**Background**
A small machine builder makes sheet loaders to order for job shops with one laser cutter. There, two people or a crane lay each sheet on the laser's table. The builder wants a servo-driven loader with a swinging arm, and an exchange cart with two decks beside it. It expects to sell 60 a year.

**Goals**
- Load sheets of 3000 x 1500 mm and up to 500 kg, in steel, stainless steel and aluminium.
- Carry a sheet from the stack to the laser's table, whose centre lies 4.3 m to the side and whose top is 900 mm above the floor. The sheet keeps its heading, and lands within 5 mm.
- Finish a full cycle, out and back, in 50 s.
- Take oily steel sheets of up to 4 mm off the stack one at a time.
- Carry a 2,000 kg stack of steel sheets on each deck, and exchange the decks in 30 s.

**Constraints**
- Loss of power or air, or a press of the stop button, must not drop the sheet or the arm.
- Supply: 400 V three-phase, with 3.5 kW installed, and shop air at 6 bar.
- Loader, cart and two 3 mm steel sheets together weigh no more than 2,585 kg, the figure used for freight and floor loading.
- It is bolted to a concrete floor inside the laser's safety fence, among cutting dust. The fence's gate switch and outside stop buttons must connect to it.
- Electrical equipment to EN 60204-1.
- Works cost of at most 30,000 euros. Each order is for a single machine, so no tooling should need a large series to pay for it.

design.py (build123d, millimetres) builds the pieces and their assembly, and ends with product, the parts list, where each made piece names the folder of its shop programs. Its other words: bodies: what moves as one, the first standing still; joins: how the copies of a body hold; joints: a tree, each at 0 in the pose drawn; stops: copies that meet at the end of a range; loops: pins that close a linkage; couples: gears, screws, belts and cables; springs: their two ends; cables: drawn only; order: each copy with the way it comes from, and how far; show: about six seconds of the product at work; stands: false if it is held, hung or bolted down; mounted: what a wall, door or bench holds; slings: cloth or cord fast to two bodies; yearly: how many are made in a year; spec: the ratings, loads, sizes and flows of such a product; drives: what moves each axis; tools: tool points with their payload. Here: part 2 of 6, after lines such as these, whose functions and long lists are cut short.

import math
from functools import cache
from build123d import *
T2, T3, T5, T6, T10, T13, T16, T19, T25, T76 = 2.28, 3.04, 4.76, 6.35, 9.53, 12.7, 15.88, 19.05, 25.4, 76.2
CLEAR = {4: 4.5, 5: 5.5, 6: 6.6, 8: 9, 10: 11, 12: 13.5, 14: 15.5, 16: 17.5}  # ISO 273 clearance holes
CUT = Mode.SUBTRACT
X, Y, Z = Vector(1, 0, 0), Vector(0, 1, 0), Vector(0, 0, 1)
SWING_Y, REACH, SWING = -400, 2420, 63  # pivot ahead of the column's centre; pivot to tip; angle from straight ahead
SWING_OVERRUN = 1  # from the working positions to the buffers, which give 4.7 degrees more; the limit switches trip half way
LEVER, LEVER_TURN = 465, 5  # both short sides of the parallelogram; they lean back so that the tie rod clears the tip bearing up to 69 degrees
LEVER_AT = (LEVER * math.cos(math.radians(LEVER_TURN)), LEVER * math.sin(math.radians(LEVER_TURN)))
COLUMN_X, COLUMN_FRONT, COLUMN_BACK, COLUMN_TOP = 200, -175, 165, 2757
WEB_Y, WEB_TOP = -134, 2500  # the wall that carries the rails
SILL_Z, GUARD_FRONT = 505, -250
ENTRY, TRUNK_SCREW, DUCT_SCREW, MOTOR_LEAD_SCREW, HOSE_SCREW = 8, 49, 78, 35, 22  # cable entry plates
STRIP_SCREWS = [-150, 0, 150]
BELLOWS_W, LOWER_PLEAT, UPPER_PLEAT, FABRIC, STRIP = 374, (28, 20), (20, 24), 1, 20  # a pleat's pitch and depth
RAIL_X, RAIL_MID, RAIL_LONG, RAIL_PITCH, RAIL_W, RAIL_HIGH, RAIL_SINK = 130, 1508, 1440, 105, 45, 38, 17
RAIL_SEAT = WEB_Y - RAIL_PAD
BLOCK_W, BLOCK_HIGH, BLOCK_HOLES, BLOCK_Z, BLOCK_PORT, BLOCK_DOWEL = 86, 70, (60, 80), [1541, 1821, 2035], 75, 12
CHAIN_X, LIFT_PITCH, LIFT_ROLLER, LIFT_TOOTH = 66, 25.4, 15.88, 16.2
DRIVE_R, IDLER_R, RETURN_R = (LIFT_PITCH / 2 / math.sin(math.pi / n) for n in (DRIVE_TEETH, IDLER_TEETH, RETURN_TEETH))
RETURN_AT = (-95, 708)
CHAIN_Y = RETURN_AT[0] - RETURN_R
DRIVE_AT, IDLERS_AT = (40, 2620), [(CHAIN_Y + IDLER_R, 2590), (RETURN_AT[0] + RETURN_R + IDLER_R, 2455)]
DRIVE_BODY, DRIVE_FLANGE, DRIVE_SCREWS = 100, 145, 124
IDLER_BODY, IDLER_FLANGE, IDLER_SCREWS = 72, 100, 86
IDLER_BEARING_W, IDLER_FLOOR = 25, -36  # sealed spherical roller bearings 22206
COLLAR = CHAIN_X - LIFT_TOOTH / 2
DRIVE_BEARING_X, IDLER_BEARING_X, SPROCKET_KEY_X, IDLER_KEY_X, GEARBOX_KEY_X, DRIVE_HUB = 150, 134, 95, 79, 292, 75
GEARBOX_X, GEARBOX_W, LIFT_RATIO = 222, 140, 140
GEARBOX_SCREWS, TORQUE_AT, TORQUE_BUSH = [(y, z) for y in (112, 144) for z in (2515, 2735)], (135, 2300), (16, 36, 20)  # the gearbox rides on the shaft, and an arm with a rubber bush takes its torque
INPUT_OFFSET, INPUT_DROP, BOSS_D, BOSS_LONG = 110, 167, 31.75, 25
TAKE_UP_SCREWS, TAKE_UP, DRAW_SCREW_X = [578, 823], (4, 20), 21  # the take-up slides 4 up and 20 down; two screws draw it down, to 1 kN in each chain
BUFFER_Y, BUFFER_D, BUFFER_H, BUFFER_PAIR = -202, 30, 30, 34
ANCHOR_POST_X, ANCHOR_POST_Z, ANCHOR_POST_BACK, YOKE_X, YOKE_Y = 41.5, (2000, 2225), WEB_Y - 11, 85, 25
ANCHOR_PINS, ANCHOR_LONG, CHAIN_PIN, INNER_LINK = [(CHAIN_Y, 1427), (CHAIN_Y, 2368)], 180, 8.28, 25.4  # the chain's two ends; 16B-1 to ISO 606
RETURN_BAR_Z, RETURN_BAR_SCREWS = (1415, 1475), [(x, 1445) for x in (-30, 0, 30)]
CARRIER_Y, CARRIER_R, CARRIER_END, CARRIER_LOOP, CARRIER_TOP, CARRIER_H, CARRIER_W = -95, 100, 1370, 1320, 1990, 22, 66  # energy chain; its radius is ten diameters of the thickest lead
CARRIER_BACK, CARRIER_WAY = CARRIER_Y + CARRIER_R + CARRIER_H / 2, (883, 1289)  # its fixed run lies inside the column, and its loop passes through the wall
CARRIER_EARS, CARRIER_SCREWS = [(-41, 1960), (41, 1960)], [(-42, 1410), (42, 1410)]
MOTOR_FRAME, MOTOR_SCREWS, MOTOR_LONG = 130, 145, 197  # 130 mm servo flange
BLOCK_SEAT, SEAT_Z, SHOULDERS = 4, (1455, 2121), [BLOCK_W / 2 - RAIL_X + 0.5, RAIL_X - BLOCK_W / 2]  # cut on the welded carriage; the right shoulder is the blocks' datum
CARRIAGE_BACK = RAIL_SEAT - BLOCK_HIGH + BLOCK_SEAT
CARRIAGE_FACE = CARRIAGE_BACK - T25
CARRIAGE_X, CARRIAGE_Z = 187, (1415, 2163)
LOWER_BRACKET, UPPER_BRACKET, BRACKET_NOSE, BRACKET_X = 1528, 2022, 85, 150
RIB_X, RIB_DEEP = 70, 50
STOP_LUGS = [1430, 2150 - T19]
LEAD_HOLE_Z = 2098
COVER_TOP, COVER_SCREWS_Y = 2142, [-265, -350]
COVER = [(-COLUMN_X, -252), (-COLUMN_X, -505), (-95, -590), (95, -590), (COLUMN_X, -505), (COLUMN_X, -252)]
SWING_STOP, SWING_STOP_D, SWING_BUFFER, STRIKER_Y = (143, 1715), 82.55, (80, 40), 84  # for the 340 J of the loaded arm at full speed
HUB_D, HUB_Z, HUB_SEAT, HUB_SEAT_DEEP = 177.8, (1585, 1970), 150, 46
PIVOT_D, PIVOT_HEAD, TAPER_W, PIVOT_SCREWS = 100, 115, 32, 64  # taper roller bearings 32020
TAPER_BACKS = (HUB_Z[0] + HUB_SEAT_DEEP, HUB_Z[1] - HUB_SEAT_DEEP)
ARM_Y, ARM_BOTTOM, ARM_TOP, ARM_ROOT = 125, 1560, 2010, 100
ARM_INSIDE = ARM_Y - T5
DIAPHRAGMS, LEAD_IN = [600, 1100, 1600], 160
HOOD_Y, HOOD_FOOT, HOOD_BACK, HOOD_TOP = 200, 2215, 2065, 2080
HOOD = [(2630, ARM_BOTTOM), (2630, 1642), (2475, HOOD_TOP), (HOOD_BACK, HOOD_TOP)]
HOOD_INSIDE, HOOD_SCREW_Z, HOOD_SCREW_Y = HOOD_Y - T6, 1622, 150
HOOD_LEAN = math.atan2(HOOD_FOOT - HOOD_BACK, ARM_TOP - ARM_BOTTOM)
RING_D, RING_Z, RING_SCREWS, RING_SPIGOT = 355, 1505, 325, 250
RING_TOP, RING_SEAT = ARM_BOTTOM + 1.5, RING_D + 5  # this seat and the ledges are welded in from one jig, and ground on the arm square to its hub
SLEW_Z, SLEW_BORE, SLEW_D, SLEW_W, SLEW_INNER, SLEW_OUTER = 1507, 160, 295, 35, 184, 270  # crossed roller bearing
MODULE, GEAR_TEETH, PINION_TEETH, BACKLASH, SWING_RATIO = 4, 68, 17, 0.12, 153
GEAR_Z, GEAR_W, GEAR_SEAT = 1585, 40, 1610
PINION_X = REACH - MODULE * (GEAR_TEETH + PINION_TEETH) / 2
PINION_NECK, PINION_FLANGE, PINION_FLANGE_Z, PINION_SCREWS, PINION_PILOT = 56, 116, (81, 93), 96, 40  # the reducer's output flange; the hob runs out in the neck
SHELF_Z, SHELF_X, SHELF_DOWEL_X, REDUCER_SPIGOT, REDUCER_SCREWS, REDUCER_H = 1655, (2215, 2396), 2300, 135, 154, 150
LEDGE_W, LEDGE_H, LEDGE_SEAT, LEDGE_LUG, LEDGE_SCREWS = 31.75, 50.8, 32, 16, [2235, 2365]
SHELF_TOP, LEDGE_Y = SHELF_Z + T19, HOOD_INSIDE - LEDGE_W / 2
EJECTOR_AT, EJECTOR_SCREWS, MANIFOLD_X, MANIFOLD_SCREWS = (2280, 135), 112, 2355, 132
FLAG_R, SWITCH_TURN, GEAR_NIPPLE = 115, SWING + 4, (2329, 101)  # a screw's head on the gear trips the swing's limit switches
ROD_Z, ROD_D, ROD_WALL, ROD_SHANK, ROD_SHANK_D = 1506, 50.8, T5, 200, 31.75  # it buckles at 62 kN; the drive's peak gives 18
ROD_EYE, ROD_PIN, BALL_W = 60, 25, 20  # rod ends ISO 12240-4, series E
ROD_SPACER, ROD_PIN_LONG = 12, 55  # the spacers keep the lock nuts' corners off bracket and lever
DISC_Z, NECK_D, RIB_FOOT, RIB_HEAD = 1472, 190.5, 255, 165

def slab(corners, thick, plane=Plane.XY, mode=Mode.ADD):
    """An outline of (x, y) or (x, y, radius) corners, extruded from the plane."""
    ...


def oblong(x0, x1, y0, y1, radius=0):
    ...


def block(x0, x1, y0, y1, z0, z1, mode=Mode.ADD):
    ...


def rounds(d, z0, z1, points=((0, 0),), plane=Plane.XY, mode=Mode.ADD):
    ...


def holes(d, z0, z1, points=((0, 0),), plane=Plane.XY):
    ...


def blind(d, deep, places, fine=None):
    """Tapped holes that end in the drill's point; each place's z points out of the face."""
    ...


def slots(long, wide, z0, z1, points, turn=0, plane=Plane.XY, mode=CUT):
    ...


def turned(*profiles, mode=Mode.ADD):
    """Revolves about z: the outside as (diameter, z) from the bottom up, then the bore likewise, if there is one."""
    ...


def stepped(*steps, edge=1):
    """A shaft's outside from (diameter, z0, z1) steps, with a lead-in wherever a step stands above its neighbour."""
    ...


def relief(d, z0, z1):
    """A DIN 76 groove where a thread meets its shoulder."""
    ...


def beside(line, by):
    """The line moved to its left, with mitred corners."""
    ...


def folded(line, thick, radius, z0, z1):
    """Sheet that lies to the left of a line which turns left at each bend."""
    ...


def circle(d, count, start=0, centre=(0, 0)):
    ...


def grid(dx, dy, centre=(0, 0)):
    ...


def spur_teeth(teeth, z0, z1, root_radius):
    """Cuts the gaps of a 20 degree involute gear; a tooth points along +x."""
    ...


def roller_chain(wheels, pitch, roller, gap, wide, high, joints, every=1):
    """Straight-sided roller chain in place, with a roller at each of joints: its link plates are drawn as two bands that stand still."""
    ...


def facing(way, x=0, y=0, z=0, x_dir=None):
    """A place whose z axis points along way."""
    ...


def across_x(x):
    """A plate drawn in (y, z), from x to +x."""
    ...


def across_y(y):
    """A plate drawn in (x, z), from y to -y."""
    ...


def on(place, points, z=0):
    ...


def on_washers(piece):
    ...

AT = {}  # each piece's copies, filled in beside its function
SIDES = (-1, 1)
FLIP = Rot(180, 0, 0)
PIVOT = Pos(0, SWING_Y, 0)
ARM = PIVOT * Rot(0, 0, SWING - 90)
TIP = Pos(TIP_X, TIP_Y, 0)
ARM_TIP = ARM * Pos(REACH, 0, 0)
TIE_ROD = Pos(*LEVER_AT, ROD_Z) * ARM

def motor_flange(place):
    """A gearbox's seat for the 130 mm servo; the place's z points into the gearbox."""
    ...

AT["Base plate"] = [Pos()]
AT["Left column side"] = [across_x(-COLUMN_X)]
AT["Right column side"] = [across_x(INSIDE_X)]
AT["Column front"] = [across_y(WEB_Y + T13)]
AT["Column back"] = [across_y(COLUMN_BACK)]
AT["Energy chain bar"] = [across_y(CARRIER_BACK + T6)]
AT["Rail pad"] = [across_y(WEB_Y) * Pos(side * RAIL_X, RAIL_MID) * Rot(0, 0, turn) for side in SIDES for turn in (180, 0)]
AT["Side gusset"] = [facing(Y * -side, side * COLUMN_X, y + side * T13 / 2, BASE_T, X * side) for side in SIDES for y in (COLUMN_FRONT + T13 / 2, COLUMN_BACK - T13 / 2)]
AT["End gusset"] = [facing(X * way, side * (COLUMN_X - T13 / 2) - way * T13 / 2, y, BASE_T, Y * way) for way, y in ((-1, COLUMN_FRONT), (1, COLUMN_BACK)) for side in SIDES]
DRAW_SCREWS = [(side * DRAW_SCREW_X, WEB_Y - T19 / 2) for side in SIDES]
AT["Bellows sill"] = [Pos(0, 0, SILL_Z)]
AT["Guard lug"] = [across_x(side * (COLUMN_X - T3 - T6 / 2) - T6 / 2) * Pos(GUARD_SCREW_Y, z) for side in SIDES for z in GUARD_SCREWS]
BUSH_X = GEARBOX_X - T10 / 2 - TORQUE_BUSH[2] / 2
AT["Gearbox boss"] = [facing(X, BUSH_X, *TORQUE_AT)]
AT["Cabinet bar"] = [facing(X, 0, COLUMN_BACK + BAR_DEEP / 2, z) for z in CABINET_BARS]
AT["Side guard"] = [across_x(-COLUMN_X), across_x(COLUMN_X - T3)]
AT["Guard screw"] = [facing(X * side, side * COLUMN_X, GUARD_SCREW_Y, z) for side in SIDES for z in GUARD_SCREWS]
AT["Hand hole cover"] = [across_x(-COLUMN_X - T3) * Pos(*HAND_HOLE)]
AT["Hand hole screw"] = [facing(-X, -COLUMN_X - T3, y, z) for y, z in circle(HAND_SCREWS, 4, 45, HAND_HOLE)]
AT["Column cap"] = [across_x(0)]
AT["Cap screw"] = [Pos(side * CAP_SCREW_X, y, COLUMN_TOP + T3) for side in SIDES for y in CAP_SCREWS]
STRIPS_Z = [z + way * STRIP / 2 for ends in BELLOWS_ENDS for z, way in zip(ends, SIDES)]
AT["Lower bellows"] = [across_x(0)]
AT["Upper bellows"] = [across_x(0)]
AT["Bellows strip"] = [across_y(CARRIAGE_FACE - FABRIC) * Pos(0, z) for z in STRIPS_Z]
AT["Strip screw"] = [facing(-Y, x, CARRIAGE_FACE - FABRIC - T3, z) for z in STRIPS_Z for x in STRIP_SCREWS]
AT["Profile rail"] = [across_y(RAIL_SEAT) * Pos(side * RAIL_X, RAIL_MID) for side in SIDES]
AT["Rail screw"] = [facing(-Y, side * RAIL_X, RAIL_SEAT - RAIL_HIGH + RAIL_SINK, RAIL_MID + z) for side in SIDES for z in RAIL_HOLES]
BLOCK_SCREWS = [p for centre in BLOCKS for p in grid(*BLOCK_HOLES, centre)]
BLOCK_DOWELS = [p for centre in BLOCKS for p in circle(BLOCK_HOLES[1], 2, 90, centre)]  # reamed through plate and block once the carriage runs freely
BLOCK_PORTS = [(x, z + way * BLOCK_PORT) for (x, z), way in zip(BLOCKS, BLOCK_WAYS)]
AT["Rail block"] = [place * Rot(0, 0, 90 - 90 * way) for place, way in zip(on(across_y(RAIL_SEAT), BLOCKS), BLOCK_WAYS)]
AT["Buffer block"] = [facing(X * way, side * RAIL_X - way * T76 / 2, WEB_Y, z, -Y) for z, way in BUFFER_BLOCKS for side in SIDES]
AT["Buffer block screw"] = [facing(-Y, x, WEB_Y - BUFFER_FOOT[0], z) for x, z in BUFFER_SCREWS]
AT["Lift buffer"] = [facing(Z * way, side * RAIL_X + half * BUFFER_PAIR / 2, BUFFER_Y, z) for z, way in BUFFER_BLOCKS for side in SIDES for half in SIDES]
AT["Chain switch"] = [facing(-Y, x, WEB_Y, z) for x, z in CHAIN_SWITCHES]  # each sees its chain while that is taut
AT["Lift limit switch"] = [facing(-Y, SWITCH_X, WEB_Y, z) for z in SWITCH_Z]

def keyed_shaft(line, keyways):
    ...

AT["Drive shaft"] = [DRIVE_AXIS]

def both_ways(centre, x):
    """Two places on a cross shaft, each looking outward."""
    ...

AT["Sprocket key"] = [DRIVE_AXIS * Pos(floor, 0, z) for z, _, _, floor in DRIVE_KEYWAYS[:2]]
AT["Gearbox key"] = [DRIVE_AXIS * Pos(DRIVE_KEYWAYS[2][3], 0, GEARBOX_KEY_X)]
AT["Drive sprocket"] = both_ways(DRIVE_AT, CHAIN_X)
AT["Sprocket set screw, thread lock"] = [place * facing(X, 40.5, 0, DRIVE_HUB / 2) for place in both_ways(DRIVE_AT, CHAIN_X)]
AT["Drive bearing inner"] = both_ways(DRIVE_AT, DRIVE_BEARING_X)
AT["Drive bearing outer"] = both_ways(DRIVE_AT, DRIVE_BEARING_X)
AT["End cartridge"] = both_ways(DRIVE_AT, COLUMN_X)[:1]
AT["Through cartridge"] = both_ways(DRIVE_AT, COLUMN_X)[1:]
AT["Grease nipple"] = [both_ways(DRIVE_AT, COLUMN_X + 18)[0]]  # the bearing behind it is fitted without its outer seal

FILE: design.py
AT["Drive cartridge screw"] = [p for place in both_ways(DRIVE_AT, COLUMN_X) for p in on(place, circle(DRIVE_SCREWS, 4, 45), 12)]
IDLER_SHAFT = stepped((30.02, -IDLER_BEARING_X - IDLER_BEARING_W, -IDLER_BEARING_X), (38, -IDLER_BEARING_X, -COLLAR - 42), (42.06, -COLLAR - 42, -COLLAR), (50, -COLLAR, COLLAR), (42.06, COLLAR, COLLAR + 42), (38, COLLAR + 42, IDLER_BEARING_X), (30.02, IDLER_BEARING_X, IDLER_BEARING_X + IDLER_BEARING_W))
IDLER_KEYWAYS = [(side * IDLER_KEY_X, 36, 12, 16) for side in SIDES]  # in line, so that both chains run in step
IDLER_BODIES = ["front idler"] * 2 + ["rear idler"] * 2


def make_idler_shaft():
    with BuildPart() as shaft:
        keyed_shaft(IDLER_SHAFT, IDLER_KEYWAYS)
    return shaft.part


AT["Idler shaft"] = [facing(X, 0, *centre) for centre in IDLERS_AT]
AT["Idler key"] = [place * Pos(floor, 0, z) for place in AT["Idler shaft"] for z, _, _, floor in IDLER_KEYWAYS]
AT["Idler sprocket"] = [p for centre in IDLERS_AT for p in both_ways(centre, CHAIN_X)]
AT["Idler bearing inner"] = [p for centre in IDLERS_AT for p in both_ways(centre, IDLER_BEARING_X)]
AT["Idler bearing outer"] = [p for centre in IDLERS_AT for p in both_ways(centre, IDLER_BEARING_X)]
IDLER_CARTRIDGE = stepped((IDLER_BODY, IDLER_BEARING_X - COLUMN_X - 2, 0), (IDLER_FLANGE, 0, 10))
IDLER_SHOULDER = IDLER_BEARING_X - COLUMN_X + IDLER_BEARING_W + 0.2
IDLER_CARTRIDGE_BORE = [(64, IDLER_BEARING_X - COLUMN_X - 2), (62.02, IDLER_BEARING_X - COLUMN_X - 1), (62.02, IDLER_SHOULDER), (54, IDLER_SHOULDER), (54, IDLER_FLOOR)]


def make_idler_cartridge():
    with BuildPart() as cartridge:
        turned(IDLER_CARTRIDGE)
        turned(IDLER_CARTRIDGE_BORE, mode=CUT)
        holes(CLEAR[6], 0, 10, circle(IDLER_SCREWS, 4, 45))
    return cartridge.part


AT["Idler cartridge"] = [p for centre in IDLERS_AT for p in both_ways(centre, COLUMN_X)]
AT["Idler cartridge screw"] = [p for centre in IDLERS_AT for place in both_ways(centre, COLUMN_X) for p in on(place, circle(IDLER_SCREWS, 4, 45), 10)]
LIFT_GEARBOX = facing(X, GEARBOX_X, *DRIVE_AT)
GEARBOX_MOTOR = facing(Y, -INPUT_OFFSET, -INPUT_DROP, GEARBOX_W / 2, Z)  # in the gearbox: the servo hangs below, its plugs to the back
GEARBOX_HOLES = [(y - DRIVE_AT[0], z - DRIVE_AT[1]) for y, z in GEARBOX_SCREWS]


def make_lift_gearbox_case():
    with BuildPart() as case:
        slab(oblong(-180, 120, -130, 140, 14), GEARBOX_W)
        rounds(100, 15, 40, plane=Plane(GEARBOX_MOTOR))
        motor_flange(GEARBOX_MOTOR)
        holes(48.2, 0, 251, plane=Plane(GEARBOX_MOTOR))
        holes(190, GEARBOX_W / 2 - 15.05, GEARBOX_W / 2 + 15.05)
        holes(65.1, 0, GEARBOX_W)
        holes(10, 0, 20, GEARBOX_HOLES)
        turned([(130, GEARBOX_W - 4), (138, GEARBOX_W)], mode=CUT)
    return case.part


AT["Lift gearbox case"] = [LIFT_GEARBOX]


def make_lift_gearbox_output():
    with BuildPart() as wheel:
        rounds(65, 0, GEARBOX_W)
        rounds(2 * INPUT_OFFSET - 49, GEARBOX_W / 2 - 15, GEARBOX_W / 2 + 15)
        holes(42, 0, GEARBOX_W)
        block(0, 24.3, -6, 6, 0, GEARBOX_W, CUT)
    return wheel.part


AT["Lift gearbox output"] = [LIFT_GEARBOX]
AT["Lift gearbox input"] = [LIFT_GEARBOX * GEARBOX_MOTOR]
AT["Gearbox screw"] = [p * FLIP for p in on(LIFT_GEARBOX, GEARBOX_HOLES, -T10)]
AT["Lift servo stator"] = [LIFT_GEARBOX * GEARBOX_MOTOR]
AT["Lift servo rotor"] = [LIFT_GEARBOX * GEARBOX_MOTOR]
AT["Lift servo screw"] = [p * FLIP for p in on(LIFT_GEARBOX * GEARBOX_MOTOR, circle(MOTOR_SCREWS, 4, 45), -12)]


def make_torque_arm():
    (front, low), (back, high), (y, z), eye = GEARBOX_SCREWS[0], GEARBOX_SCREWS[-1], TORQUE_AT, 27
    with BuildPart() as arm:
        slab([(y - eye, z - eye, 24), (y + eye, z - eye, 24), (back + 18, high + 18, 10), (front - 17, high + 18, 10), (front - 17, low - 20, 50)], T10)
        holes(CLEAR[10], 0, T10, GEARBOX_SCREWS)
        holes(TORQUE_BUSH[1], 0, T10, [TORQUE_AT])
    return arm.part


AT["Torque arm"] = [across_x(GEARBOX_X - T10)]


def make_torque_bush():
    """Rubber on a steel sleeve; its outside, 1 over the eye, is drawn as pressed in."""
    bore, outside, long = TORQUE_BUSH
    with BuildPart() as bush:
        turned([(bore + 8, 0), (bore + 8, 2), (outside - 2, 2), (outside + 0.04, 4), (outside + 0.04, long - 4), (outside - 2, long - 2), (bore + 8, long - 2), (bore + 8, long)], [(bore + 0.2, 0), (bore + 0.2, long)])
    return bush.part


AT["Torque bush"] = AT["Gearbox boss"]
AT["Torque screw, thread lock"] = [facing(X, BUSH_X + TORQUE_BUSH[2], *TORQUE_AT)]


def make_shaft_washer():
    with BuildPart() as washer:
        rounds(60, 0, T6)
        holes(CLEAR[12], 0, T6)
    return washer.part


AT["Shaft washer"] = [LIFT_GEARBOX * Pos(0, 0, GEARBOX_W)]
AT["Shaft screw, thread lock"] = [LIFT_GEARBOX * Pos(0, 0, GEARBOX_W + T6)]


def make_take_up_strap():
    foot = TAKE_UP_SCREWS[0] - 22
    with BuildPart() as strap:
        slab(oblong(-32, 32, foot, TAKE_UP_SCREWS[1] + 40, 3), T19)
        slots(CLEAR[12] + sum(TAKE_UP), CLEAR[12], 0, T19, [(0, z + (TAKE_UP[1] - TAKE_UP[0]) / 2) for z in TAKE_UP_SCREWS], 90)
        blind(8, 15 + TAKE_UP[1], [facing(-Y, x, foot, T19 / 2) for x, _ in DRAW_SCREWS])
    return strap.part


AT["Take-up strap"] = [across_y(WEB_Y)]


def make_take_up_lug():
    foot = WEB_Y - RETURN_AT[0]
    with BuildPart() as lug:
        slab([(foot, -70), (38, -35, 15), (38, 35, 15), (foot, 70)], T19)
        holes(31.9, 0, T19)
    return lug.part


AT["Take-up lug"] = [across_x(-T19 / 2) * Pos(*RETURN_AT)]
TAKE_UP_AXLE = stepped((31.75, 9 - CHAIN_X, CHAIN_X - 9))


def make_take_up_axle():
    with BuildPart() as axle:
        turned(TAKE_UP_AXLE)
        blind(16, 26, [facing(Z * side, 0, 0, side * (CHAIN_X - 9)) for side in SIDES])
    return axle.part


AT["Take-up axle"] = [facing(X, 0, *RETURN_AT)]
AT["Return sprocket"] = both_ways(RETURN_AT, CHAIN_X)
AT["Return bearing"] = both_ways(RETURN_AT, CHAIN_X - 9)
AT["Return screw, thread lock"] = both_ways(RETURN_AT, CHAIN_X + 9)
AT["Draw screw, thread lock"] = [facing(-Z, x, y, SILL_Z) for x, y in DRAW_SCREWS]
AT["Take-up washer"] = [facing(-Y, 0, WEB_Y - T19, z) for z in TAKE_UP_SCREWS]
AT["Take-up screw"] = on_washers("Take-up washer")
LIFT_WHEELS = [(*RETURN_AT, RETURN_R), (*IDLERS_AT[1], -IDLER_R), (*DRIVE_AT, DRIVE_R), (*IDLERS_AT[0], IDLER_R)]


def make_lift_chain():
    """Each end is an inner link, which a connecting link joins to its anchor."""
    gap, wide, high = 17, 32, 21
    (_, low), (_, top) = ANCHOR_PINS
    joints = [(CHAIN_Y, z + way * k * LIFT_PITCH) for z, way, wheel in ((low, -1, RETURN_AT), (top, 1, IDLERS_AT[0])) for k in range(1, int(abs(wheel[1] - z) / LIFT_PITCH))]
    ends = [(CHAIN_Y, low - LIFT_PITCH), (CHAIN_Y, top + LIFT_PITCH)]
    with BuildPart() as chain:
        roller_chain(LIFT_WHEELS, LIFT_PITCH, LIFT_ROLLER, gap, wide, high, joints)
        block(CHAIN_Y - high, CHAIN_Y + high, ends[0][1], ends[1][1], -wide, wide, CUT)
        rounds(LIFT_ROLLER, -gap / 2, gap / 2, ends)
        for side in SIDES:
            rounds(high, side * gap / 2, side * wide / 2, ends)
            slots(LIFT_PITCH + high, high, *sorted((side * (INNER_LINK / 2 + 0.1), side * wide / 2)), [(CHAIN_Y, low - LIFT_PITCH / 2), (CHAIN_Y, top + LIFT_PITCH / 2)], 90, mode=Mode.ADD)
        rounds(CHAIN_PIN, -wide / 2 - 2, wide / 2 + 2, ANCHOR_PINS + ends)
    return chain.part


AT["Lift chain"] = [across_x(side * CHAIN_X) for side in SIDES]


def make_energy_chain():
    """Its links are drawn as one channel that stands still; the upper end is pinned between the two ears on the carriage."""

    def loop(r, half, mode):
        slab([(CARRIER_Y - r, CARRIER_TOP), (CARRIER_Y - r, CARRIER_LOOP - r, r - 0.1), (CARRIER_Y + r, CARRIER_LOOP - r, r - 0.1), (CARRIER_Y + r, CARRIER_END), (CARRIER_Y, CARRIER_END), (CARRIER_Y, CARRIER_TOP)], 2 * half, Plane.XY.offset(-half), mode)

    outside = CARRIER_R + CARRIER_H / 2
    with BuildPart() as carrier:
        loop(outside, CARRIER_W / 2, Mode.ADD)
        loop(outside - 3, CARRIER_W / 2 - 4, CUT)
        loop(outside - CARRIER_H, CARRIER_W / 2, CUT)
        for x, z in CARRIER_SCREWS:  # the fixed end's brackets
            block(CARRIER_BACK - 12, CARRIER_BACK, CARRIER_END - 5, z + 8, *sorted((math.copysign(CARRIER_W / 2 - 1, x), x + math.copysign(7, x))))
        holes(5, CARRIER_BACK - 12, CARRIER_BACK, [(z, x) for x, z in CARRIER_SCREWS], Plane.YZ)
    return carrier.part


AT["Energy chain"] = [across_x(0)]
AT["Energy chain screw"] = [facing(Y, x, CARRIER_BACK + T6, z) for x, z in CARRIER_SCREWS]
EAR_HIGH = CARRIER_Y - CARRIER_R + CARRIER_H / 2 - CARRIAGE_BACK


def make_energy_chain_ear():
    with BuildPart() as ear:
        slab(oblong(-7.5, 7.5, -15, 15, 2), EAR_HIGH)
        holes(CLEAR[5], 0, EAR_HIGH)
    return ear.part


AT["Energy chain ear"] = [facing(Y, x, CARRIAGE_BACK, z) for x, z in CARRIER_EARS]
AT["Energy chain ear screw"] = [facing(Y, x, CARRIAGE_BACK + EAR_HIGH, z) for x, z in CARRIER_EARS]

# ---- Carriage and pivot
STRIP_HOLES = [(x, z) for x in STRIP_SCREWS for z in STRIPS_Z[1:3]]


def make_carriage_plate():
    with BuildPart() as plate:
        slab(oblong(-CARRIAGE_X, CARRIAGE_X, *CARRIAGE_Z, 3), T25)
        for side, shoulder in zip(SIDES, SHOULDERS):
            slab(oblong(*sorted((shoulder, side * (CARRIAGE_X + 20))), *SEAT_Z, 10), BLOCK_SEAT, mode=CUT)
        slots(68, 44, 0, T25, [(0, LEAD_HOLE_Z)])
        holes(CLEAR[12], 0, T25, BLOCK_SCREWS)
        holes(10, 0, T25, BLOCK_DOWELS + BLOCK_PORTS)
        holes(CLEAR[10], 0, T25, RETURN_BAR_SCREWS)
        holes(5, 0, T25, STRIP_HOLES + CARRIER_EARS)
        blind(5, 11, [Pos(side * TRUNK_SCREW, LEAD_HOLE_Z, T25) for side in SIDES])
    return plate.part


AT["Carriage plate"] = [across_y(CARRIAGE_BACK)]
AT["Block screw"] = [facing(-Y, x, CARRIAGE_FACE, z) for x, z in BLOCK_SCREWS]
AT["Block dowel"] = [facing(-Y, x, RAIL_SEAT - BLOCK_HIGH + BLOCK_DOWEL, z) for x, z in BLOCK_DOWELS]
AT["Grease nipple"] += [facing(-Y, x, CARRIAGE_FACE, z) for x, z in BLOCK_PORTS]
BRACKET_BACK = CARRIAGE_FACE - SWING_Y
TOOLING_HOLES = [(-108, 105), (108, 105)]  # they hold the welded carriage on the mill; both seats are then ground in line
LEVER_END = [(LEVER + 36, -32, 28), (LEVER + 36, 32, 28)]


def make_lower_bracket():
    end = [(*tuple(Vector(x, y).rotate(Axis.Z, LEVER_TURN))[:2], radius) for x, y, radius in LEVER_END]
    with BuildPart() as bracket:
        slab([(-BRACKET_X, BRACKET_BACK), (-BRACKET_NOSE + 10, -BRACKET_NOSE, 60), (BRACKET_NOSE, -BRACKET_NOSE, 60), (215, -34, 100), *end, (BRACKET_X, 75, 30), (BRACKET_X, BRACKET_BACK)], T25)
        holes(PIVOT_D, 0, T25)
        holes(CLEAR[6], 0, T25, TOOLING_HOLES)
        holes(ROD_PIN, 0, T25, [LEVER_AT])
    return bracket.part


AT["Lower bracket"] = [PIVOT * Pos(0, 0, LOWER_BRACKET)]


def make_upper_bracket():
    with BuildPart() as bracket:
        slab([(-BRACKET_X, BRACKET_BACK), (-BRACKET_NOSE + 10, -BRACKET_NOSE, 70), (BRACKET_NOSE - 10, -BRACKET_NOSE, 70), (BRACKET_X, BRACKET_BACK)], T25)
        holes(PIVOT_HEAD, 0, T25)
        holes(CLEAR[6], 0, T25, TOOLING_HOLES)
    return bracket.part


AT["Upper bracket"] = [PIVOT * Pos(0, 0, UPPER_BRACKET)]
RIBS = [across_x(side * RIB_X - T16 / 2) for side in SIDES]


def make_carriage_rib():
    with BuildPart() as rib:
        slab(oblong(CARRIAGE_FACE - RIB_DEEP, CARRIAGE_FACE, LOWER_BRACKET + T25, UPPER_BRACKET), T16)
    return rib.part


AT["Carriage rib"] = RIBS


def make_lower_gusset():
    foot = CARRIAGE_Z[0] + STRIP + 8
    with BuildPart() as gusset:
        slab([(CARRIAGE_FACE, foot), (CARRIAGE_FACE, LOWER_BRACKET), (SWING_Y + 10, LOWER_BRACKET), (SWING_Y + 10, LOWER_BRACKET - 20), (CARRIAGE_FACE - 30, foot)], T16)
    return gusset.part


AT["Lower gusset"] = RIBS


def make_upper_gusset():
    foot = UPPER_BRACKET + T25
    with BuildPart() as gusset:
        slab([(CARRIAGE_FACE, foot), (CARRIAGE_FACE, COVER_TOP), (CARRIAGE_FACE - 128, COVER_TOP, 6), (CARRIAGE_FACE - 128, foot)], T16)
        blind(6, 12, [facing(Y, y, COVER_TOP, T16 / 2) for y in COVER_SCREWS_Y])
    return gusset.part


AT["Upper gusset"] = RIBS


def make_stop_lug():
    with BuildPart() as lug:
        slab(oblong(-BUFFER_PAIR, BUFFER_PAIR, 0, RAIL_SEAT - RAIL_HIGH - 1 - CARRIAGE_BACK), T19)
    return lug.part


AT["Stop lug"] = [Pos(side * RAIL_X, CARRIAGE_BACK, z) for z in STOP_LUGS for side in SIDES]


def make_anchor_post():
    (foot, top), neck = ANCHOR_POST_Z, CARRIAGE_BACK + 15
    with BuildPart() as post:
        slab([(CARRIAGE_BACK, foot), (ANCHOR_POST_BACK, foot), (ANCHOR_POST_BACK, top), (neck, top), (neck, CARRIAGE_Z[1] + 15, 10), (CARRIAGE_BACK, CARRIAGE_Z[1])], T13)
    return post.part


AT["Anchor post"] = [across_x(side * ANCHOR_POST_X - T13 / 2) for side in SIDES]


def make_anchor_yoke():
    with BuildPart() as yoke:
        slab(oblong(-YOKE_X, YOKE_X, -YOKE_Y, YOKE_Y, 5), T25)
        slab(oblong(-CARRIER_W / 2 - 2, CARRIER_W / 2 + 2, -2 * YOKE_Y, CARRIER_Y - CARRIER_R + CARRIER_H / 2 + 2 - CHAIN_Y, 2), T25, mode=CUT)  # the energy chain is let down through here
        holes(CLEAR[16], 0, T25, [(side * CHAIN_X, 0) for side in SIDES])
    return yoke.part


AT["Anchor yoke"] = [Pos(0, CHAIN_Y, ANCHOR_POST_Z[1])]


def make_anchor_bolt():
    """Its head is as wide as an inner link. Each bolt's nuts are set until both chains carry the same."""
    with BuildPart() as bolt:
        slab([(-12, -20), (12, -20), (12, 12, 11), (-12, 12, 11)], INNER_LINK, Plane.YZ.offset(-INNER_LINK / 2))
        rounds(16, -ANCHOR_LONG, -20)
        holes(CHAIN_PIN + 0.04, -INNER_LINK, INNER_LINK, plane=Plane.YZ)
    return bolt.part


AT["Anchor bolt"] = [Pos(side * CHAIN_X, *ANCHOR_PINS[1]) for side in SIDES]
AT["Anchor nut"] = [facing(-Z, side * CHAIN_X, CHAIN_Y, ANCHOR_POST_Z[1]) for side in SIDES]
AT["Anchor lock nut"] = [Pos(side * CHAIN_X, CHAIN_Y, ANCHOR_POST_Z[1] + T25) for side in SIDES]


def make_return_bar():
    """The chains' slack ends hold on here."""
    with BuildPart() as bar:
        slab(oblong(-YOKE_X, YOKE_X, *RETURN_BAR_Z, 3), T13)
        holes(10, 0, T13, RETURN_BAR_SCREWS)
    return bar.part


AT["Return bar"] = [across_y(CARRIAGE_BACK + T13)]
AT["Return bar screw"] = [facing(-Y, x, CARRIAGE_FACE, z) for x, z in RETURN_BAR_SCREWS]


def make_return_ear():
    foot, (low, high) = CARRIAGE_BACK + T13, RETURN_BAR_Z
    with BuildPart() as ear:
        slab([(foot, low), (CHAIN_Y + 12, low, 11), (CHAIN_Y + 12, low + 26, 10), (foot, high)], T19)
        holes(8.4, 0, T19, ANCHOR_PINS[:1])
    return ear.part


AT["Return ear"] = [across_x(side * CHAIN_X - T19 / 2) for side in SIDES]
SWING_STOP_LONG = BRACKET_BACK - STRIKER_Y - SWING_BUFFER[1]


def make_swing_stop():
    with BuildPart() as stop:
        rounds(SWING_STOP_D, 0, SWING_STOP_LONG)
        holes(12, 0, SWING_STOP_LONG)
    return stop.part


AT["Swing stop"] = [facing(-Y, side * SWING_STOP[0], CARRIAGE_FACE, SWING_STOP[1]) for side in SIDES]
AT["Swing buffer"] = [place * Pos(0, 0, SWING_STOP_LONG) for place in AT["Swing stop"]]


def make_cover_band():
    with BuildPart() as band:
        folded(COVER, T2, T2, UPPER_BRACKET, COVER_TOP)
    return band.part


AT["Cover band"] = [Pos()]


def make_cover_lid():
    with BuildPart() as lid:
        slab([COVER[0], *[(*p, 2 * T2) for p in COVER[1:-1]], COVER[-1]], T2)
        holes(CLEAR[6], 0, T2, [(side * RIB_X, y) for side in SIDES for y in COVER_SCREWS_Y])
    return lid.part


AT["Cover lid"] = [Pos(0, 0, COVER_TOP)]
AT["Cover screw"] = [Pos(side * RIB_X, y, COVER_TOP + T2) for side in SIDES for y in COVER_SCREWS_Y]
PIVOT_SHAFT = stepped((PIVOT_D - 0.03, LOWER_BRACKET + 2, TAPER_BACKS[1] + TAPER_W), (PIVOT_HEAD - 0.03, TAPER_BACKS[1] + TAPER_W, UPPER_BRACKET + T25 + 2), edge=1.5)


def make_pivot_shaft():
    with BuildPart() as shaft:
        turned(PIVOT_SHAFT)
        blind(12, 26, [facing(-Z, x, y, PIVOT_SHAFT[0][1]) for x, y in circle(PIVOT_SCREWS, 4)])
    return shaft.part


AT["Pivot shaft"] = [PIVOT]
PIVOT_SPACER = stepped((PIVOT_HEAD, LOWER_BRACKET + T25, TAPER_BACKS[0] - TAPER_W)), [(PIVOT_D + 2, LOWER_BRACKET + T25), (PIVOT_D + 0.1, LOWER_BRACKET + T25 + 1), (PIVOT_D + 0.1, TAPER_BACKS[0] - TAPER_W - 1), (PIVOT_D + 2, TAPER_BACKS[0] - TAPER_W)]
PIVOT_SLEEVE = [(114.3, z) for z in TAPER_BACKS], [(101.6, z) for z in TAPER_BACKS]  # faced to length at assembly, for a light preload


def make_pivot_spacer():
    with BuildPart() as spacer:
        turned(*PIVOT_SPACER)
    return spacer.part


AT["Pivot spacer"] = [PIVOT]


def make_pivot_sleeve():
    with BuildPart() as sleeve:
        turned(*PIVOT_SLEEVE)
    return sleeve.part


AT["Pivot sleeve"] = [PIVOT]


def make_pivot_cap():
    with BuildPart() as plate:
        rounds(118, 0, T13)
        holes(CLEAR[12], 0, T13, circle(PIVOT_SCREWS, 4))
    return plate.part


AT["Pivot cap"] = [PIVOT * Pos(0, 0, LOWER_BRACKET - T13)]
AT["Pivot screw"] = [p * FLIP for p in on(PIVOT, circle(PIVOT_SCREWS, 4), LOWER_BRACKET - T13)]
TAPERS = [PIVOT * facing(Z * way, 0, 0, z) for way, z in zip(SIDES, TAPER_BACKS)]


def make_pivot_bearing_cup():
    with BuildPart() as ring:
        turned([(HUB_SEAT - 3, 0), (HUB_SEAT, 1.5), (HUB_SEAT, 24)], [(129.2, 0), (143.6, 24)])
    return ring.part


AT["Pivot bearing cup"] = TAPERS


def make_pivot_bearing_cone():
    """The inner ring with its rollers and cage."""
    with BuildPart() as ring:
        turned([(113, 0), (113, 4), (131.4, 4), (143.4, 24), (128, 27), (128, TAPER_W)], [(PIVOT_D + 1, 0), (PIVOT_D, 0.5), (PIVOT_D, TAPER_W - 2), (PIVOT_D + 4, TAPER_W)])
    return ring.part


AT["Pivot bearing cone"] = TAPERS


def make_pivot_seal():
    with BuildPart() as seal:
        turned([(HUB_SEAT, 0), (HUB_SEAT, 12)], [(HUB_SEAT - 6, 0), (HUB_SEAT - 6, 9), (PIVOT_HEAD + 7, 9), (PIVOT_HEAD + 5, 3), (PIVOT_HEAD, 4), (PIVOT_HEAD + 3, 12)])
    return seal.part


AT["Pivot seal"] = [place * Pos(0, 0, HUB_SEAT_DEEP - 12) for place in TAPERS]

# ---- Arm and tip housing
ARM_HUB = stepped((HUB_D, *HUB_Z)), [(HUB_SEAT + 2, HUB_Z[0]), (HUB_SEAT - 0.05, HUB_Z[0] + 1), (HUB_SEAT - 0.05, TAPER_BACKS[0]), (136, TAPER_BACKS[0]), (136, TAPER_BACKS[1]), (HUB_SEAT - 0.05, TAPER_BACKS[1]), (HUB_SEAT - 0.05, HUB_Z[1] - 1), (HUB_SEAT + 2, HUB_Z[1])]


def make_arm_hub():
    """Both seats are finished in line on the welded arm, and the bearings are packed with grease for life."""
    with BuildPart() as hub:
        turned(*ARM_HUB)
    return hub.part


AT["Arm hub"] = [ARM]


def make_hub_lug():
    with BuildPart() as lug:
        slab([(ARM_ROOT, -ARM_Y), (ARM_ROOT, ARM_Y), (-103, 81, 90), (-103, -81, 90)], T25)
        holes(HUB_D + 0.2, 0, T25)
    return lug.part


AT["Hub lug"] = [ARM * Pos(0, 0, z) for z in (HUB_Z[0] + 10, HUB_Z[1] - 10 - T25)]


def make_root_plate():
    with BuildPart() as plate:
        slab(oblong(-ARM_Y, ARM_Y, ARM_BOTTOM, ARM_TOP), T19)
    return plate.part


AT["Root plate"] = [ARM * across_x(ARM_ROOT)]
ARM_START = ARM_ROOT + T19


def make_striker():
    """It sits on the root plate's corner, and its face meets the buffer squarely."""
    face = [tuple(Vector(SWING_STOP[0] + way * (SWING_BUFFER[0] / 2 + 2), STRIKER_Y).rotate(Axis.Z, 90 - SWING - SWING_OVERRUN))[:2] for way in (1, -1)]
    with BuildPart() as striker:
        slab([(ARM_ROOT, ARM_Y), (ARM_ROOT + 45, ARM_Y), *face, (ARM_ROOT - 38, ARM_Y - 25, 5), (ARM_ROOT, ARM_Y - 50)], T76)
        holes(8, 0, T76, [(ARM_ROOT, ARM_Y)])
    return striker.part


AT["Striker"] = [ARM * Pos(0, 0, SWING_STOP[1]) * Rot(90 - 90 * side, 0, 0) * Pos(0, 0, -T76 / 2) for side in SIDES]


def make_arm_side():
    with BuildPart() as plate:
        slab([(ARM_START, ARM_BOTTOM), (HOOD_FOOT, ARM_BOTTOM), (HOOD_BACK, ARM_TOP), (ARM_START, ARM_TOP)], T5)
    return plate.part


AT["Arm side"] = [ARM * across_y(-ARM_INSIDE), ARM * across_y(ARM_Y)]


def make_arm_bottom():
    with BuildPart() as plate:
        slab(oblong(ARM_START, HOOD_FOOT - T5 * math.tan(HOOD_LEAN), -ARM_INSIDE, ARM_INSIDE), T5)
    return plate.part


AT["Arm bottom"] = [ARM * Pos(0, 0, ARM_BOTTOM)]


def make_arm_top():
    with BuildPart() as plate:
        slab(oblong(ARM_START, HOOD_BACK + (BULKHEAD_BEND + T10) * (1 / math.cos(HOOD_LEAN / 2) - 1), -ARM_INSIDE, ARM_INSIDE), T6)  # up to the bulkhead's bend
        slots(84, 48, 0, T6, [(LEAD_IN, 0)], 90)  # cable way under the carriage's cover
        holes(5, 0, T6, [(LEAD_IN, side * TRUNK_SCREW) for side in SIDES])
    return plate.part


AT["Arm top"] = [ARM * Pos(0, 0, ARM_TOP - T6)]


def make_diaphragm():
    with BuildPart() as plate:
        slab(oblong(-ARM_INSIDE, ARM_INSIDE, ARM_BOTTOM + T5, ARM_TOP - T6, 12), T5)
        slots(330, 130, 0, T5, [(0, (ARM_BOTTOM + ARM_TOP) / 2)], 90)
    return plate.part


AT["Diaphragm"] = [ARM * across_x(x) for x in DIAPHRAGMS]
BULKHEAD_SLOPE = (ARM_TOP - ARM_BOTTOM) / math.cos(HOOD_LEAN)
BULKHEAD_RISE = HOOD_TOP - T3 - ARM_TOP
BULKHEAD_END = Vector(BULKHEAD_SLOPE + BULKHEAD_RISE * math.cos(HOOD_LEAN), BULKHEAD_RISE * math.sin(HOOD_LEAN))
BULKHEAD_LINE, BULKHEAD_BEND, HOOD_BEND = [(0, 0), (BULKHEAD_SLOPE, 0), tuple(BULKHEAD_END)[:2]], 13, 4


def make_bulkhead():
    up = X.rotate(Axis.Z, math.degrees(HOOD_LEAN))
    with BuildPart() as plate:
        folded(BULKHEAD_LINE, T10, BULKHEAD_BEND, -HOOD_INSIDE, HOOD_INSIDE)
        slab(oblong(18, 445, -95, 95, 20), -T10, Plane.XZ, CUT)
        blind(5, 10, [facing(up, *(BULKHEAD_END + Z.cross(up) * T10 / 2 + Z * side * HOOD_SCREW_Y), Z) for side in SIDES])
    return plate.part


AT["Bulkhead"] = [ARM * facing(Y, HOOD_FOOT, 0, ARM_BOTTOM, (-math.sin(HOOD_LEAN), 0, math.cos(HOOD_LEAN)))]
HOOD_EDGE = beside(HOOD, T3)


def make_housing_side():
    with BuildPart() as plate:
        slab([(HOOD_FOOT, ARM_BOTTOM), HOOD_EDGE[0], (*HOOD_EDGE[1], HOOD_BEND), (*HOOD_EDGE[2], HOOD_BEND), HOOD_EDGE[3], (HOOD_BACK, ARM_TOP)], T6)
    return plate.part


AT["Housing side"] = [ARM * across_y(-HOOD_INSIDE), ARM * across_y(HOOD_Y)]
SILL_X = HOOD[0][0] - T3 - T10
FLOOR_HOLES = grid(330, 330)  # they hold the plate on the mill


def make_housing_floor():
    """The wedge between its back edge and the bulkhead is filled by a butt weld."""
    with BuildPart() as plate:
        slab(oblong(HOOD_FOOT + T10 * math.cos(HOOD_LEAN) - REACH, SILL_X - REACH, -HOOD_INSIDE, HOOD_INSIDE), T19)
        holes(RING_SPIGOT, 0, T19)
        holes(RING_SEAT, 0, RING_TOP - ARM_BOTTOM)
        holes(CLEAR[12], 0, T19, circle(RING_SCREWS, 8, 22.5))
        holes(CLEAR[6], 0, T19, FLOOR_HOLES)
    return plate.part


AT["Housing floor"] = [ARM_TIP * Pos(0, 0, ARM_BOTTOM)]


def make_housing_sill():
    with BuildPart() as plate:
        slab(oblong(-HOOD_INSIDE, HOOD_INSIDE, ARM_BOTTOM, HOOD_SCREW_Z + 15), T10)
        holes(6, 0, T10, [(0, HOOD_SCREW_Z)])
    return plate.part


AT["Housing sill"] = [ARM * across_x(SILL_X)]
LEDGE_STEP = SHELF_X[1] + 3

def make_ledge():
    """Drawn along z, with its seat at y = 0; the lug at its end carries a jack screw."""
    with BuildPart() as bar:
        block(-LEDGE_W / 2, LEDGE_W / 2, -LEDGE_SEAT, LEDGE_H - LEDGE_SEAT, SHELF_X[0], LEDGE_STEP + LEDGE_LUG)
        block(-LEDGE_W, LEDGE_W, 0, LEDGE_H, SHELF_X[0], LEDGE_STEP, CUT)
        holes(12, 0, LEDGE_SEAT, [(0, x) for x in (*LEDGE_SCREWS, SHELF_DOWEL_X)], Plane.XZ)
        holes(8, LEDGE_STEP, LEDGE_STEP + LEDGE_LUG, [(0, T19 / 2)])
    return bar.part


AT["Ledge"] = [ARM * facing(X, 0, side * LEDGE_Y, SHELF_Z) for side in SIDES]


def make_housing_cover():
    with BuildPart() as cover:
        folded(HOOD, T3, HOOD_BEND, -HOOD_Y, HOOD_Y)
        holes(CLEAR[6], HOOD[0][0] - T3, HOOD[0][0], [(HOOD_SCREW_Z, 0)], Plane.YZ)
        holes(CLEAR[5], -HOOD_TOP, T3 - HOOD_TOP, [(HOOD_BACK + T10 / 2, side * HOOD_SCREW_Y) for side in SIDES], Plane.XZ)
    return cover.part


AT["Housing cover"] = [ARM * across_y(0)]
AT["Housing front screw"] = [ARM * facing(X, HOOD[0][0], 0, HOOD_SCREW_Z)]
AT["Housing top screw"] = [ARM * Pos(HOOD_BACK + T10 / 2, side * HOOD_SCREW_Y, HOOD_TOP) for side in SIDES]

# ---- Swing drive and tip bearing, inside the housing
SLEW_TOP = SLEW_Z + SLEW_W
BEARING_RING = stepped((RING_D, RING_Z, RING_TOP), (RING_SPIGOT - 0.05, RING_TOP, RING_TOP + 6)), [(SLEW_D + 2, RING_Z), (SLEW_D + 0.04, RING_Z + 1), (SLEW_D + 0.04, SLEW_TOP), (242, SLEW_TOP), (242, RING_TOP + 6)]
RING_NIPPLE = facing(-X, -RING_D / 2, 0, SLEW_Z + SLEW_W / 2)  # it feeds the groove in the bearing's outer ring


def make_bearing_ring_housing():
    with BuildPart() as ring:
        turned(*BEARING_RING)
        holes(10, SLEW_TOP, RING_TOP, circle(SLEW_OUTER, 12))
        blind(12, 25, [Pos(x, y, RING_TOP) for x, y in circle(RING_SCREWS, 8, 22.5)])
        holes(10, -10, 0, plane=Plane(RING_NIPPLE))
        holes(9, (SLEW_D - RING_D) / 2 - 1, -10, plane=Plane(RING_NIPPLE))
    return ring.part


AT["Bearing ring"] = [ARM_TIP]
AT["Ring screw"] = on(ARM_TIP, circle(RING_SCREWS, 8, 22.5), ARM_BOTTOM + T19)


def make_slewing_bearing_outer():
    with BuildPart() as ring:
        turned(stepped((SLEW_D, 0, SLEW_W)), [(229, 0), (229, 9), (246, SLEW_W / 2), (229, SLEW_W - 9), (229, SLEW_W)])
        relief(SLEW_D - 3, SLEW_W / 2 - 2, SLEW_W / 2 + 2)  # grease groove
        holes(CLEAR[10], 0, SLEW_W, circle(SLEW_OUTER, 12))
        holes(17.5, 0, 11, circle(SLEW_OUTER, 12))
    return ring.part


AT["Slewing bearing outer"] = [ARM_TIP * Pos(0, 0, SLEW_Z)]


def make_slewing_bearing_inner():
    with BuildPart() as ring:
        turned([(226, 0), (226, 7.6), (245.8, SLEW_W / 2), (226, SLEW_W - 7.6), (226, SLEW_W)], [(SLEW_BORE + 2, 0), (SLEW_BORE, 1), (SLEW_BORE, SLEW_W - 1), (SLEW_BORE + 2, SLEW_W)])
        holes(CLEAR[10], 0, SLEW_W, circle(SLEW_INNER, 12))
    return ring.part


AT["Slewing bearing inner"] = [TIP * Pos(0, 0, SLEW_Z)]
AT["Slewing screw"] = [p * FLIP for p in on(ARM_TIP, circle(SLEW_OUTER, 12), SLEW_Z + 11)]
GEAR_TOP = GEAR_Z + GEAR_W
SWING_GEAR = stepped((SLEW_BORE - 0.04, SLEW_TOP - 8, SLEW_TOP), (212, SLEW_TOP, GEAR_Z - 10), (232, GEAR_Z - 10, GEAR_Z), (MODULE * (GEAR_TEETH + 2), GEAR_Z, GEAR_TOP)), [(142, SLEW_TOP - 8), (140, SLEW_TOP - 7), (140, GEAR_SEAT - 2), (144, GEAR_SEAT), (208, GEAR_SEAT), (208, GEAR_TOP - 1), (210, GEAR_TOP)]


def make_swing_gear():
    with BuildPart() as gear:
        turned(*SWING_GEAR)
        spur_teeth(GEAR_TEETH, GEAR_Z, GEAR_TOP, 1.5)
        holes(CLEAR[10], SLEW_TOP, GEAR_SEAT, circle(SLEW_INNER, 12))
        blind(6, 12, [Pos(0, FLAG_R, GEAR_TOP)])
    return gear.part


AT["Swing gear"] = [TIP]
AT["Gear screw"] = on(TIP, circle(SLEW_INNER, 12), GEAR_SEAT)
AT["Flag screw, thread lock"] = [TIP * Pos(0, FLAG_R, GEAR_TOP)]
PINION_FACE = PINION_FLANGE_Z[1]
SWING_PINION = stepped((MODULE * (PINION_TEETH + 2), 0, PINION_FLANGE_Z[0]), (PINION_FLANGE, *PINION_FLANGE_Z), (PINION_PILOT - 0.02, PINION_FACE, PINION_FACE + 5))
PINION_RELIEF = (PINION_NECK, GEAR_W, PINION_FLANGE_Z[0])
PINION = ARM * Pos(PINION_X, 0, GEAR_Z) * Rot(0, 0, 360 / PINION_TEETH * (0.5 + (SWING + 90) * GEAR_TEETH / 360 % 1))  # in mesh


def make_swing_pinion():
    with BuildPart() as pinion:
        turned(SWING_PINION)
        relief(*PINION_RELIEF)
        spur_teeth(PINION_TEETH, 0, GEAR_W, 2)
        holes(CLEAR[8], *PINION_FLANGE_Z, circle(PINION_SCREWS, 8))
    return pinion.part


AT["Swing pinion"] = [PINION]
AT["Pinion screw, thread lock"] = [p * FLIP for p in on(PINION, circle(PINION_SCREWS, 8), PINION_FLANGE_Z[0])]
SHELF_SCREWS = [(x, side * LEDGE_Y) for x in LEDGE_SCREWS for side in SIDES]
SHELF_DOWELS = [(SHELF_DOWEL_X, side * LEDGE_Y) for side in SIDES]
SWING_SWITCHES = [circle(2 * FLAG_R, 1, 180 - side * SWITCH_TURN, (REACH, 0))[0] for side in SIDES]
EJECTOR_HOLES = [(EJECTOR_AT[0] + way * EJECTOR_SCREWS / 2, side * EJECTOR_AT[1]) for side in SIDES for way in SIDES]
MANIFOLD_HOLES = [(MANIFOLD_X, side * MANIFOLD_SCREWS / 2) for side in SIDES]


def make_drive_shelf():
    """The jack screws back it off from tight mesh to a backlash of 0.05, which is 1 mm at the tip; then it is screwed down, reamed and dowelled."""
    half = [(PINION_X - 92, 92, 8), (SHELF_X[0], 92, 8), (SHELF_X[0], HOOD_INSIDE - 3, 5), (SHELF_X[1], HOOD_INSIDE - 3, 3)]
    with BuildPart() as shelf:
        slab(half + [(x, -y, r) for x, y, r in half[::-1]], T19)
        holes(REDUCER_SPIGOT, 0, T19, [(PINION_X, 0)])
        holes(14.5, 0, T19, SHELF_SCREWS)
        holes(12, 0, T19, SHELF_DOWELS + SWING_SWITCHES)
        holes(10, 0, T19, grid(REDUCER_SCREWS, REDUCER_SCREWS, (PINION_X, 0)) + [GEAR_NIPPLE])
        holes(5, 0, T19, EJECTOR_HOLES + MANIFOLD_HOLES)
    return shelf.part


AT["Drive shelf"] = [ARM * Pos(0, 0, SHELF_Z)]
AT["Shelf dowel"] = on(ARM, SHELF_DOWELS, SHELF_TOP - 40)
AT["Shelf jack screw, thread lock"] = [ARM * facing(X, SHELF_X[1] + 20, side * LEDGE_Y, SHELF_Z + T19 / 2) for side in SIDES]
AT["Swing limit switch"] = [p * FLIP for p in on(ARM, SWING_SWITCHES, SHELF_Z)]
AT["Grease nipple"] += [ARM_TIP * RING_NIPPLE, ARM * Pos(*GEAR_NIPPLE, SHELF_TOP)]  # the second stands over the gear's teeth
AT["Shelf washer"] = on(ARM, SHELF_SCREWS, SHELF_TOP)
AT["Shelf screw"] = on_washers("Shelf washer")
REDUCER = ARM * Pos(PINION_X, 0, SHELF_TOP)
REDUCER_MOTOR = facing(-Z, 0, 0, REDUCER_H, -Y)  # in the reducer: the servo stands on top, its plugs toward the pivot
REDUCER_SHAFT = SHELF_TOP - GEAR_Z


def make_swing_reducer_case():
    with BuildPart() as case:
        slab(oblong(-90, 90, -90, 90, 12), 15)
        turned([(REDUCER_SPIGOT - 2, -10), (REDUCER_SPIGOT - 0.04, -9), (REDUCER_SPIGOT - 0.04, 0), (150, 0), (150, 90), (110, 110), (110, REDUCER_H - 15)])
        motor_flange(REDUCER_MOTOR)
        turned([(120.1, -10), (120.1, 19.95), (131, 19.95), (131, 40.05), (120.1, 40.05), (120.1, 75.5), (48.2, 75.5), (48.2, REDUCER_H)], mode=CUT)
        holes(CLEAR[10], 0, 15, grid(REDUCER_SCREWS, REDUCER_SCREWS))
    return case.part


AT["Swing reducer case"] = [REDUCER]


def make_swing_reducer_output():
    with BuildPart() as carrier:
        rounds(120, PINION_FACE, REDUCER_SHAFT + 75)
        rounds(130, REDUCER_SHAFT + 20, REDUCER_SHAFT + 40)  # its main bearings
        holes(PINION_PILOT, PINION_FACE, PINION_FACE + 6)
        holes(8, PINION_FACE, PINION_FACE + 16, circle(PINION_SCREWS, 8))
        holes(20.4, REDUCER_SHAFT + 60, REDUCER_SHAFT + 75)
    return carrier.part


AT["Swing reducer output"] = [PINION]
AT["Swing reducer input"] = [REDUCER * REDUCER_MOTOR]
AT["Reducer screw"] = on(REDUCER, grid(REDUCER_SCREWS, REDUCER_SCREWS), 15)
AT["Swing servo stator"] = [REDUCER * REDUCER_MOTOR]
AT["Swing servo rotor"] = [REDUCER * REDUCER_MOTOR]
AT["Swing servo screw"] = [p * FLIP for p in on(REDUCER * REDUCER_MOTOR, circle(MOTOR_SCREWS, 4, 45), -12)]


def make_ejector():
    with BuildPart() as ejector:
        block(-62, 62, -15, 15, 0, 5)
        block(-48, 48, -15, 15, 5, 90)
        rounds(24, 90, 135, [(-30, 0)])
        rounds(16, 90, 102, [(5, 0), (33, 0)])
        holes(CLEAR[5], 0, 5, [(way * EJECTOR_SCREWS / 2, 0) for way in SIDES])
    return ejector.part


AT["Ejector"] = [ARM * Pos(EJECTOR_AT[0], side * EJECTOR_AT[1], SHELF_TOP) for side in SIDES]


def make_valve_terminal():
    with BuildPart() as terminal:
        block(-15, 15, -73, 73, 0, 5)
        block(-15, 15, -58, 58, 5, 60)
        rounds(14, 60, 72, [(0, y) for y in (-48, -29, -10, 10, 29, 48)])
        holes(CLEAR[5], 0, 5, [(0, side * MANIFOLD_SCREWS / 2) for side in SIDES])
    return terminal.part


AT["Valve terminal"] = [ARM * Pos(MANIFOLD_X, 0, SHELF_TOP)]
AT["Valve screw"] = on(ARM, EJECTOR_HOLES + MANIFOLD_HOLES, SHELF_TOP + 5)

# ---- Tie rod
ROD_ENDS = [TIE_ROD * facing(X, x_dir=Z), TIE_ROD * facing(-X, REACH, x_dir=Z)]  # z runs from each eye into the rod
ROD_SHANK_LINE = [(ROD_SHANK_D - 2, 0), (ROD_SHANK_D, 1), (ROD_SHANK_D, ROD_SHANK - 45), (ROD_D, ROD_SHANK - 5), (ROD_D, ROD_SHANK), (41, ROD_SHANK), (41, ROD_SHANK + 24), (39, ROD_SHANK + 25)]


def make_tie_rod():
    long = REACH - 2 * (ROD_EYE + ROD_SHANK)
    with BuildPart() as tube:
        Cylinder(ROD_D / 2, long)
        Cylinder(ROD_D / 2 - ROD_WALL, long, mode=CUT)
    return tube.part


AT["Tie rod"] = [TIE_ROD * facing(X, REACH / 2)]


def make_rod_shank():
    """Slim, to pass under the bracket and over the lever."""
    with BuildPart() as shank:
        turned(ROD_SHANK_LINE)
        blind(24, 42, [FLIP], 2)
    return shank.part


AT["Rod shank"] = [place * Pos(0, 0, ROD_EYE) for place in ROD_ENDS]


def make_rod_end():
    with BuildPart() as eye:
        rounds(64, -8.5, 8.5, plane=Plane.YZ)
        rounds(24, 26, 94)
        Sphere(17.8, mode=CUT)
    return eye.part


AT["Rod end"] = ROD_ENDS


def make_rod_end_ball():
    with BuildPart() as ball:
        Sphere(17.75)
        Box(40, 40, BALL_W, mode=Mode.INTERSECT)
        holes(ROD_PIN, -BALL_W, BALL_W)
    return ball.part


AT["Rod end ball"] = [place * facing(X) for place in ROD_ENDS]
AT["Rod lock nut"] = [place * Pos(0, 0, ROD_EYE - 12) * Rot(0, 0, 30) for place in ROD_ENDS]
ROD_SPACER_LINE = [(44, 0), (44, ROD_SPACER - 3), (32, ROD_SPACER)], [(ROD_PIN + 0.05, 0), (ROD_PIN + 0.05, ROD_SPACER)]
ROD_PINS = [PIVOT * facing(-Z, *LEVER_AT, ROD_Z), TIP * Pos(*LEVER_AT, ROD_Z)]


def make_rod_spacer():
    with BuildPart() as spacer:
        turned(*ROD_SPACER_LINE)
    return spacer.part


AT["Rod spacer"] = [place * Pos(0, 0, -BALL_W / 2 - ROD_SPACER) for place in ROD_PINS]
AT["Rod pin"] = [place * Pos(0, 0, BALL_W / 2) for place in ROD_PINS]  # the shoulder runs through ball and spacer into the reamed lever
AT["Rod pin washer"] = [place * Pos(0, 0, -T25) * FLIP for place in AT["Rod spacer"]]
AT["Rod pin nut, thread lock"] = [place * Pos(0, 0, 3) for place in AT["Rod pin washer"]]

# ---- Pedestal
PEDESTAL_DISC = stepped((RING_D, DISC_Z, RING_Z - 3), (212, RING_Z - 3, SLEW_Z), (SLEW_BORE - 0.04, SLEW_Z, SLEW_Z + 8)), [(142, DISC_Z), (140, DISC_Z + 1), (140, SLEW_Z + 7), (142, SLEW_Z + 8)]
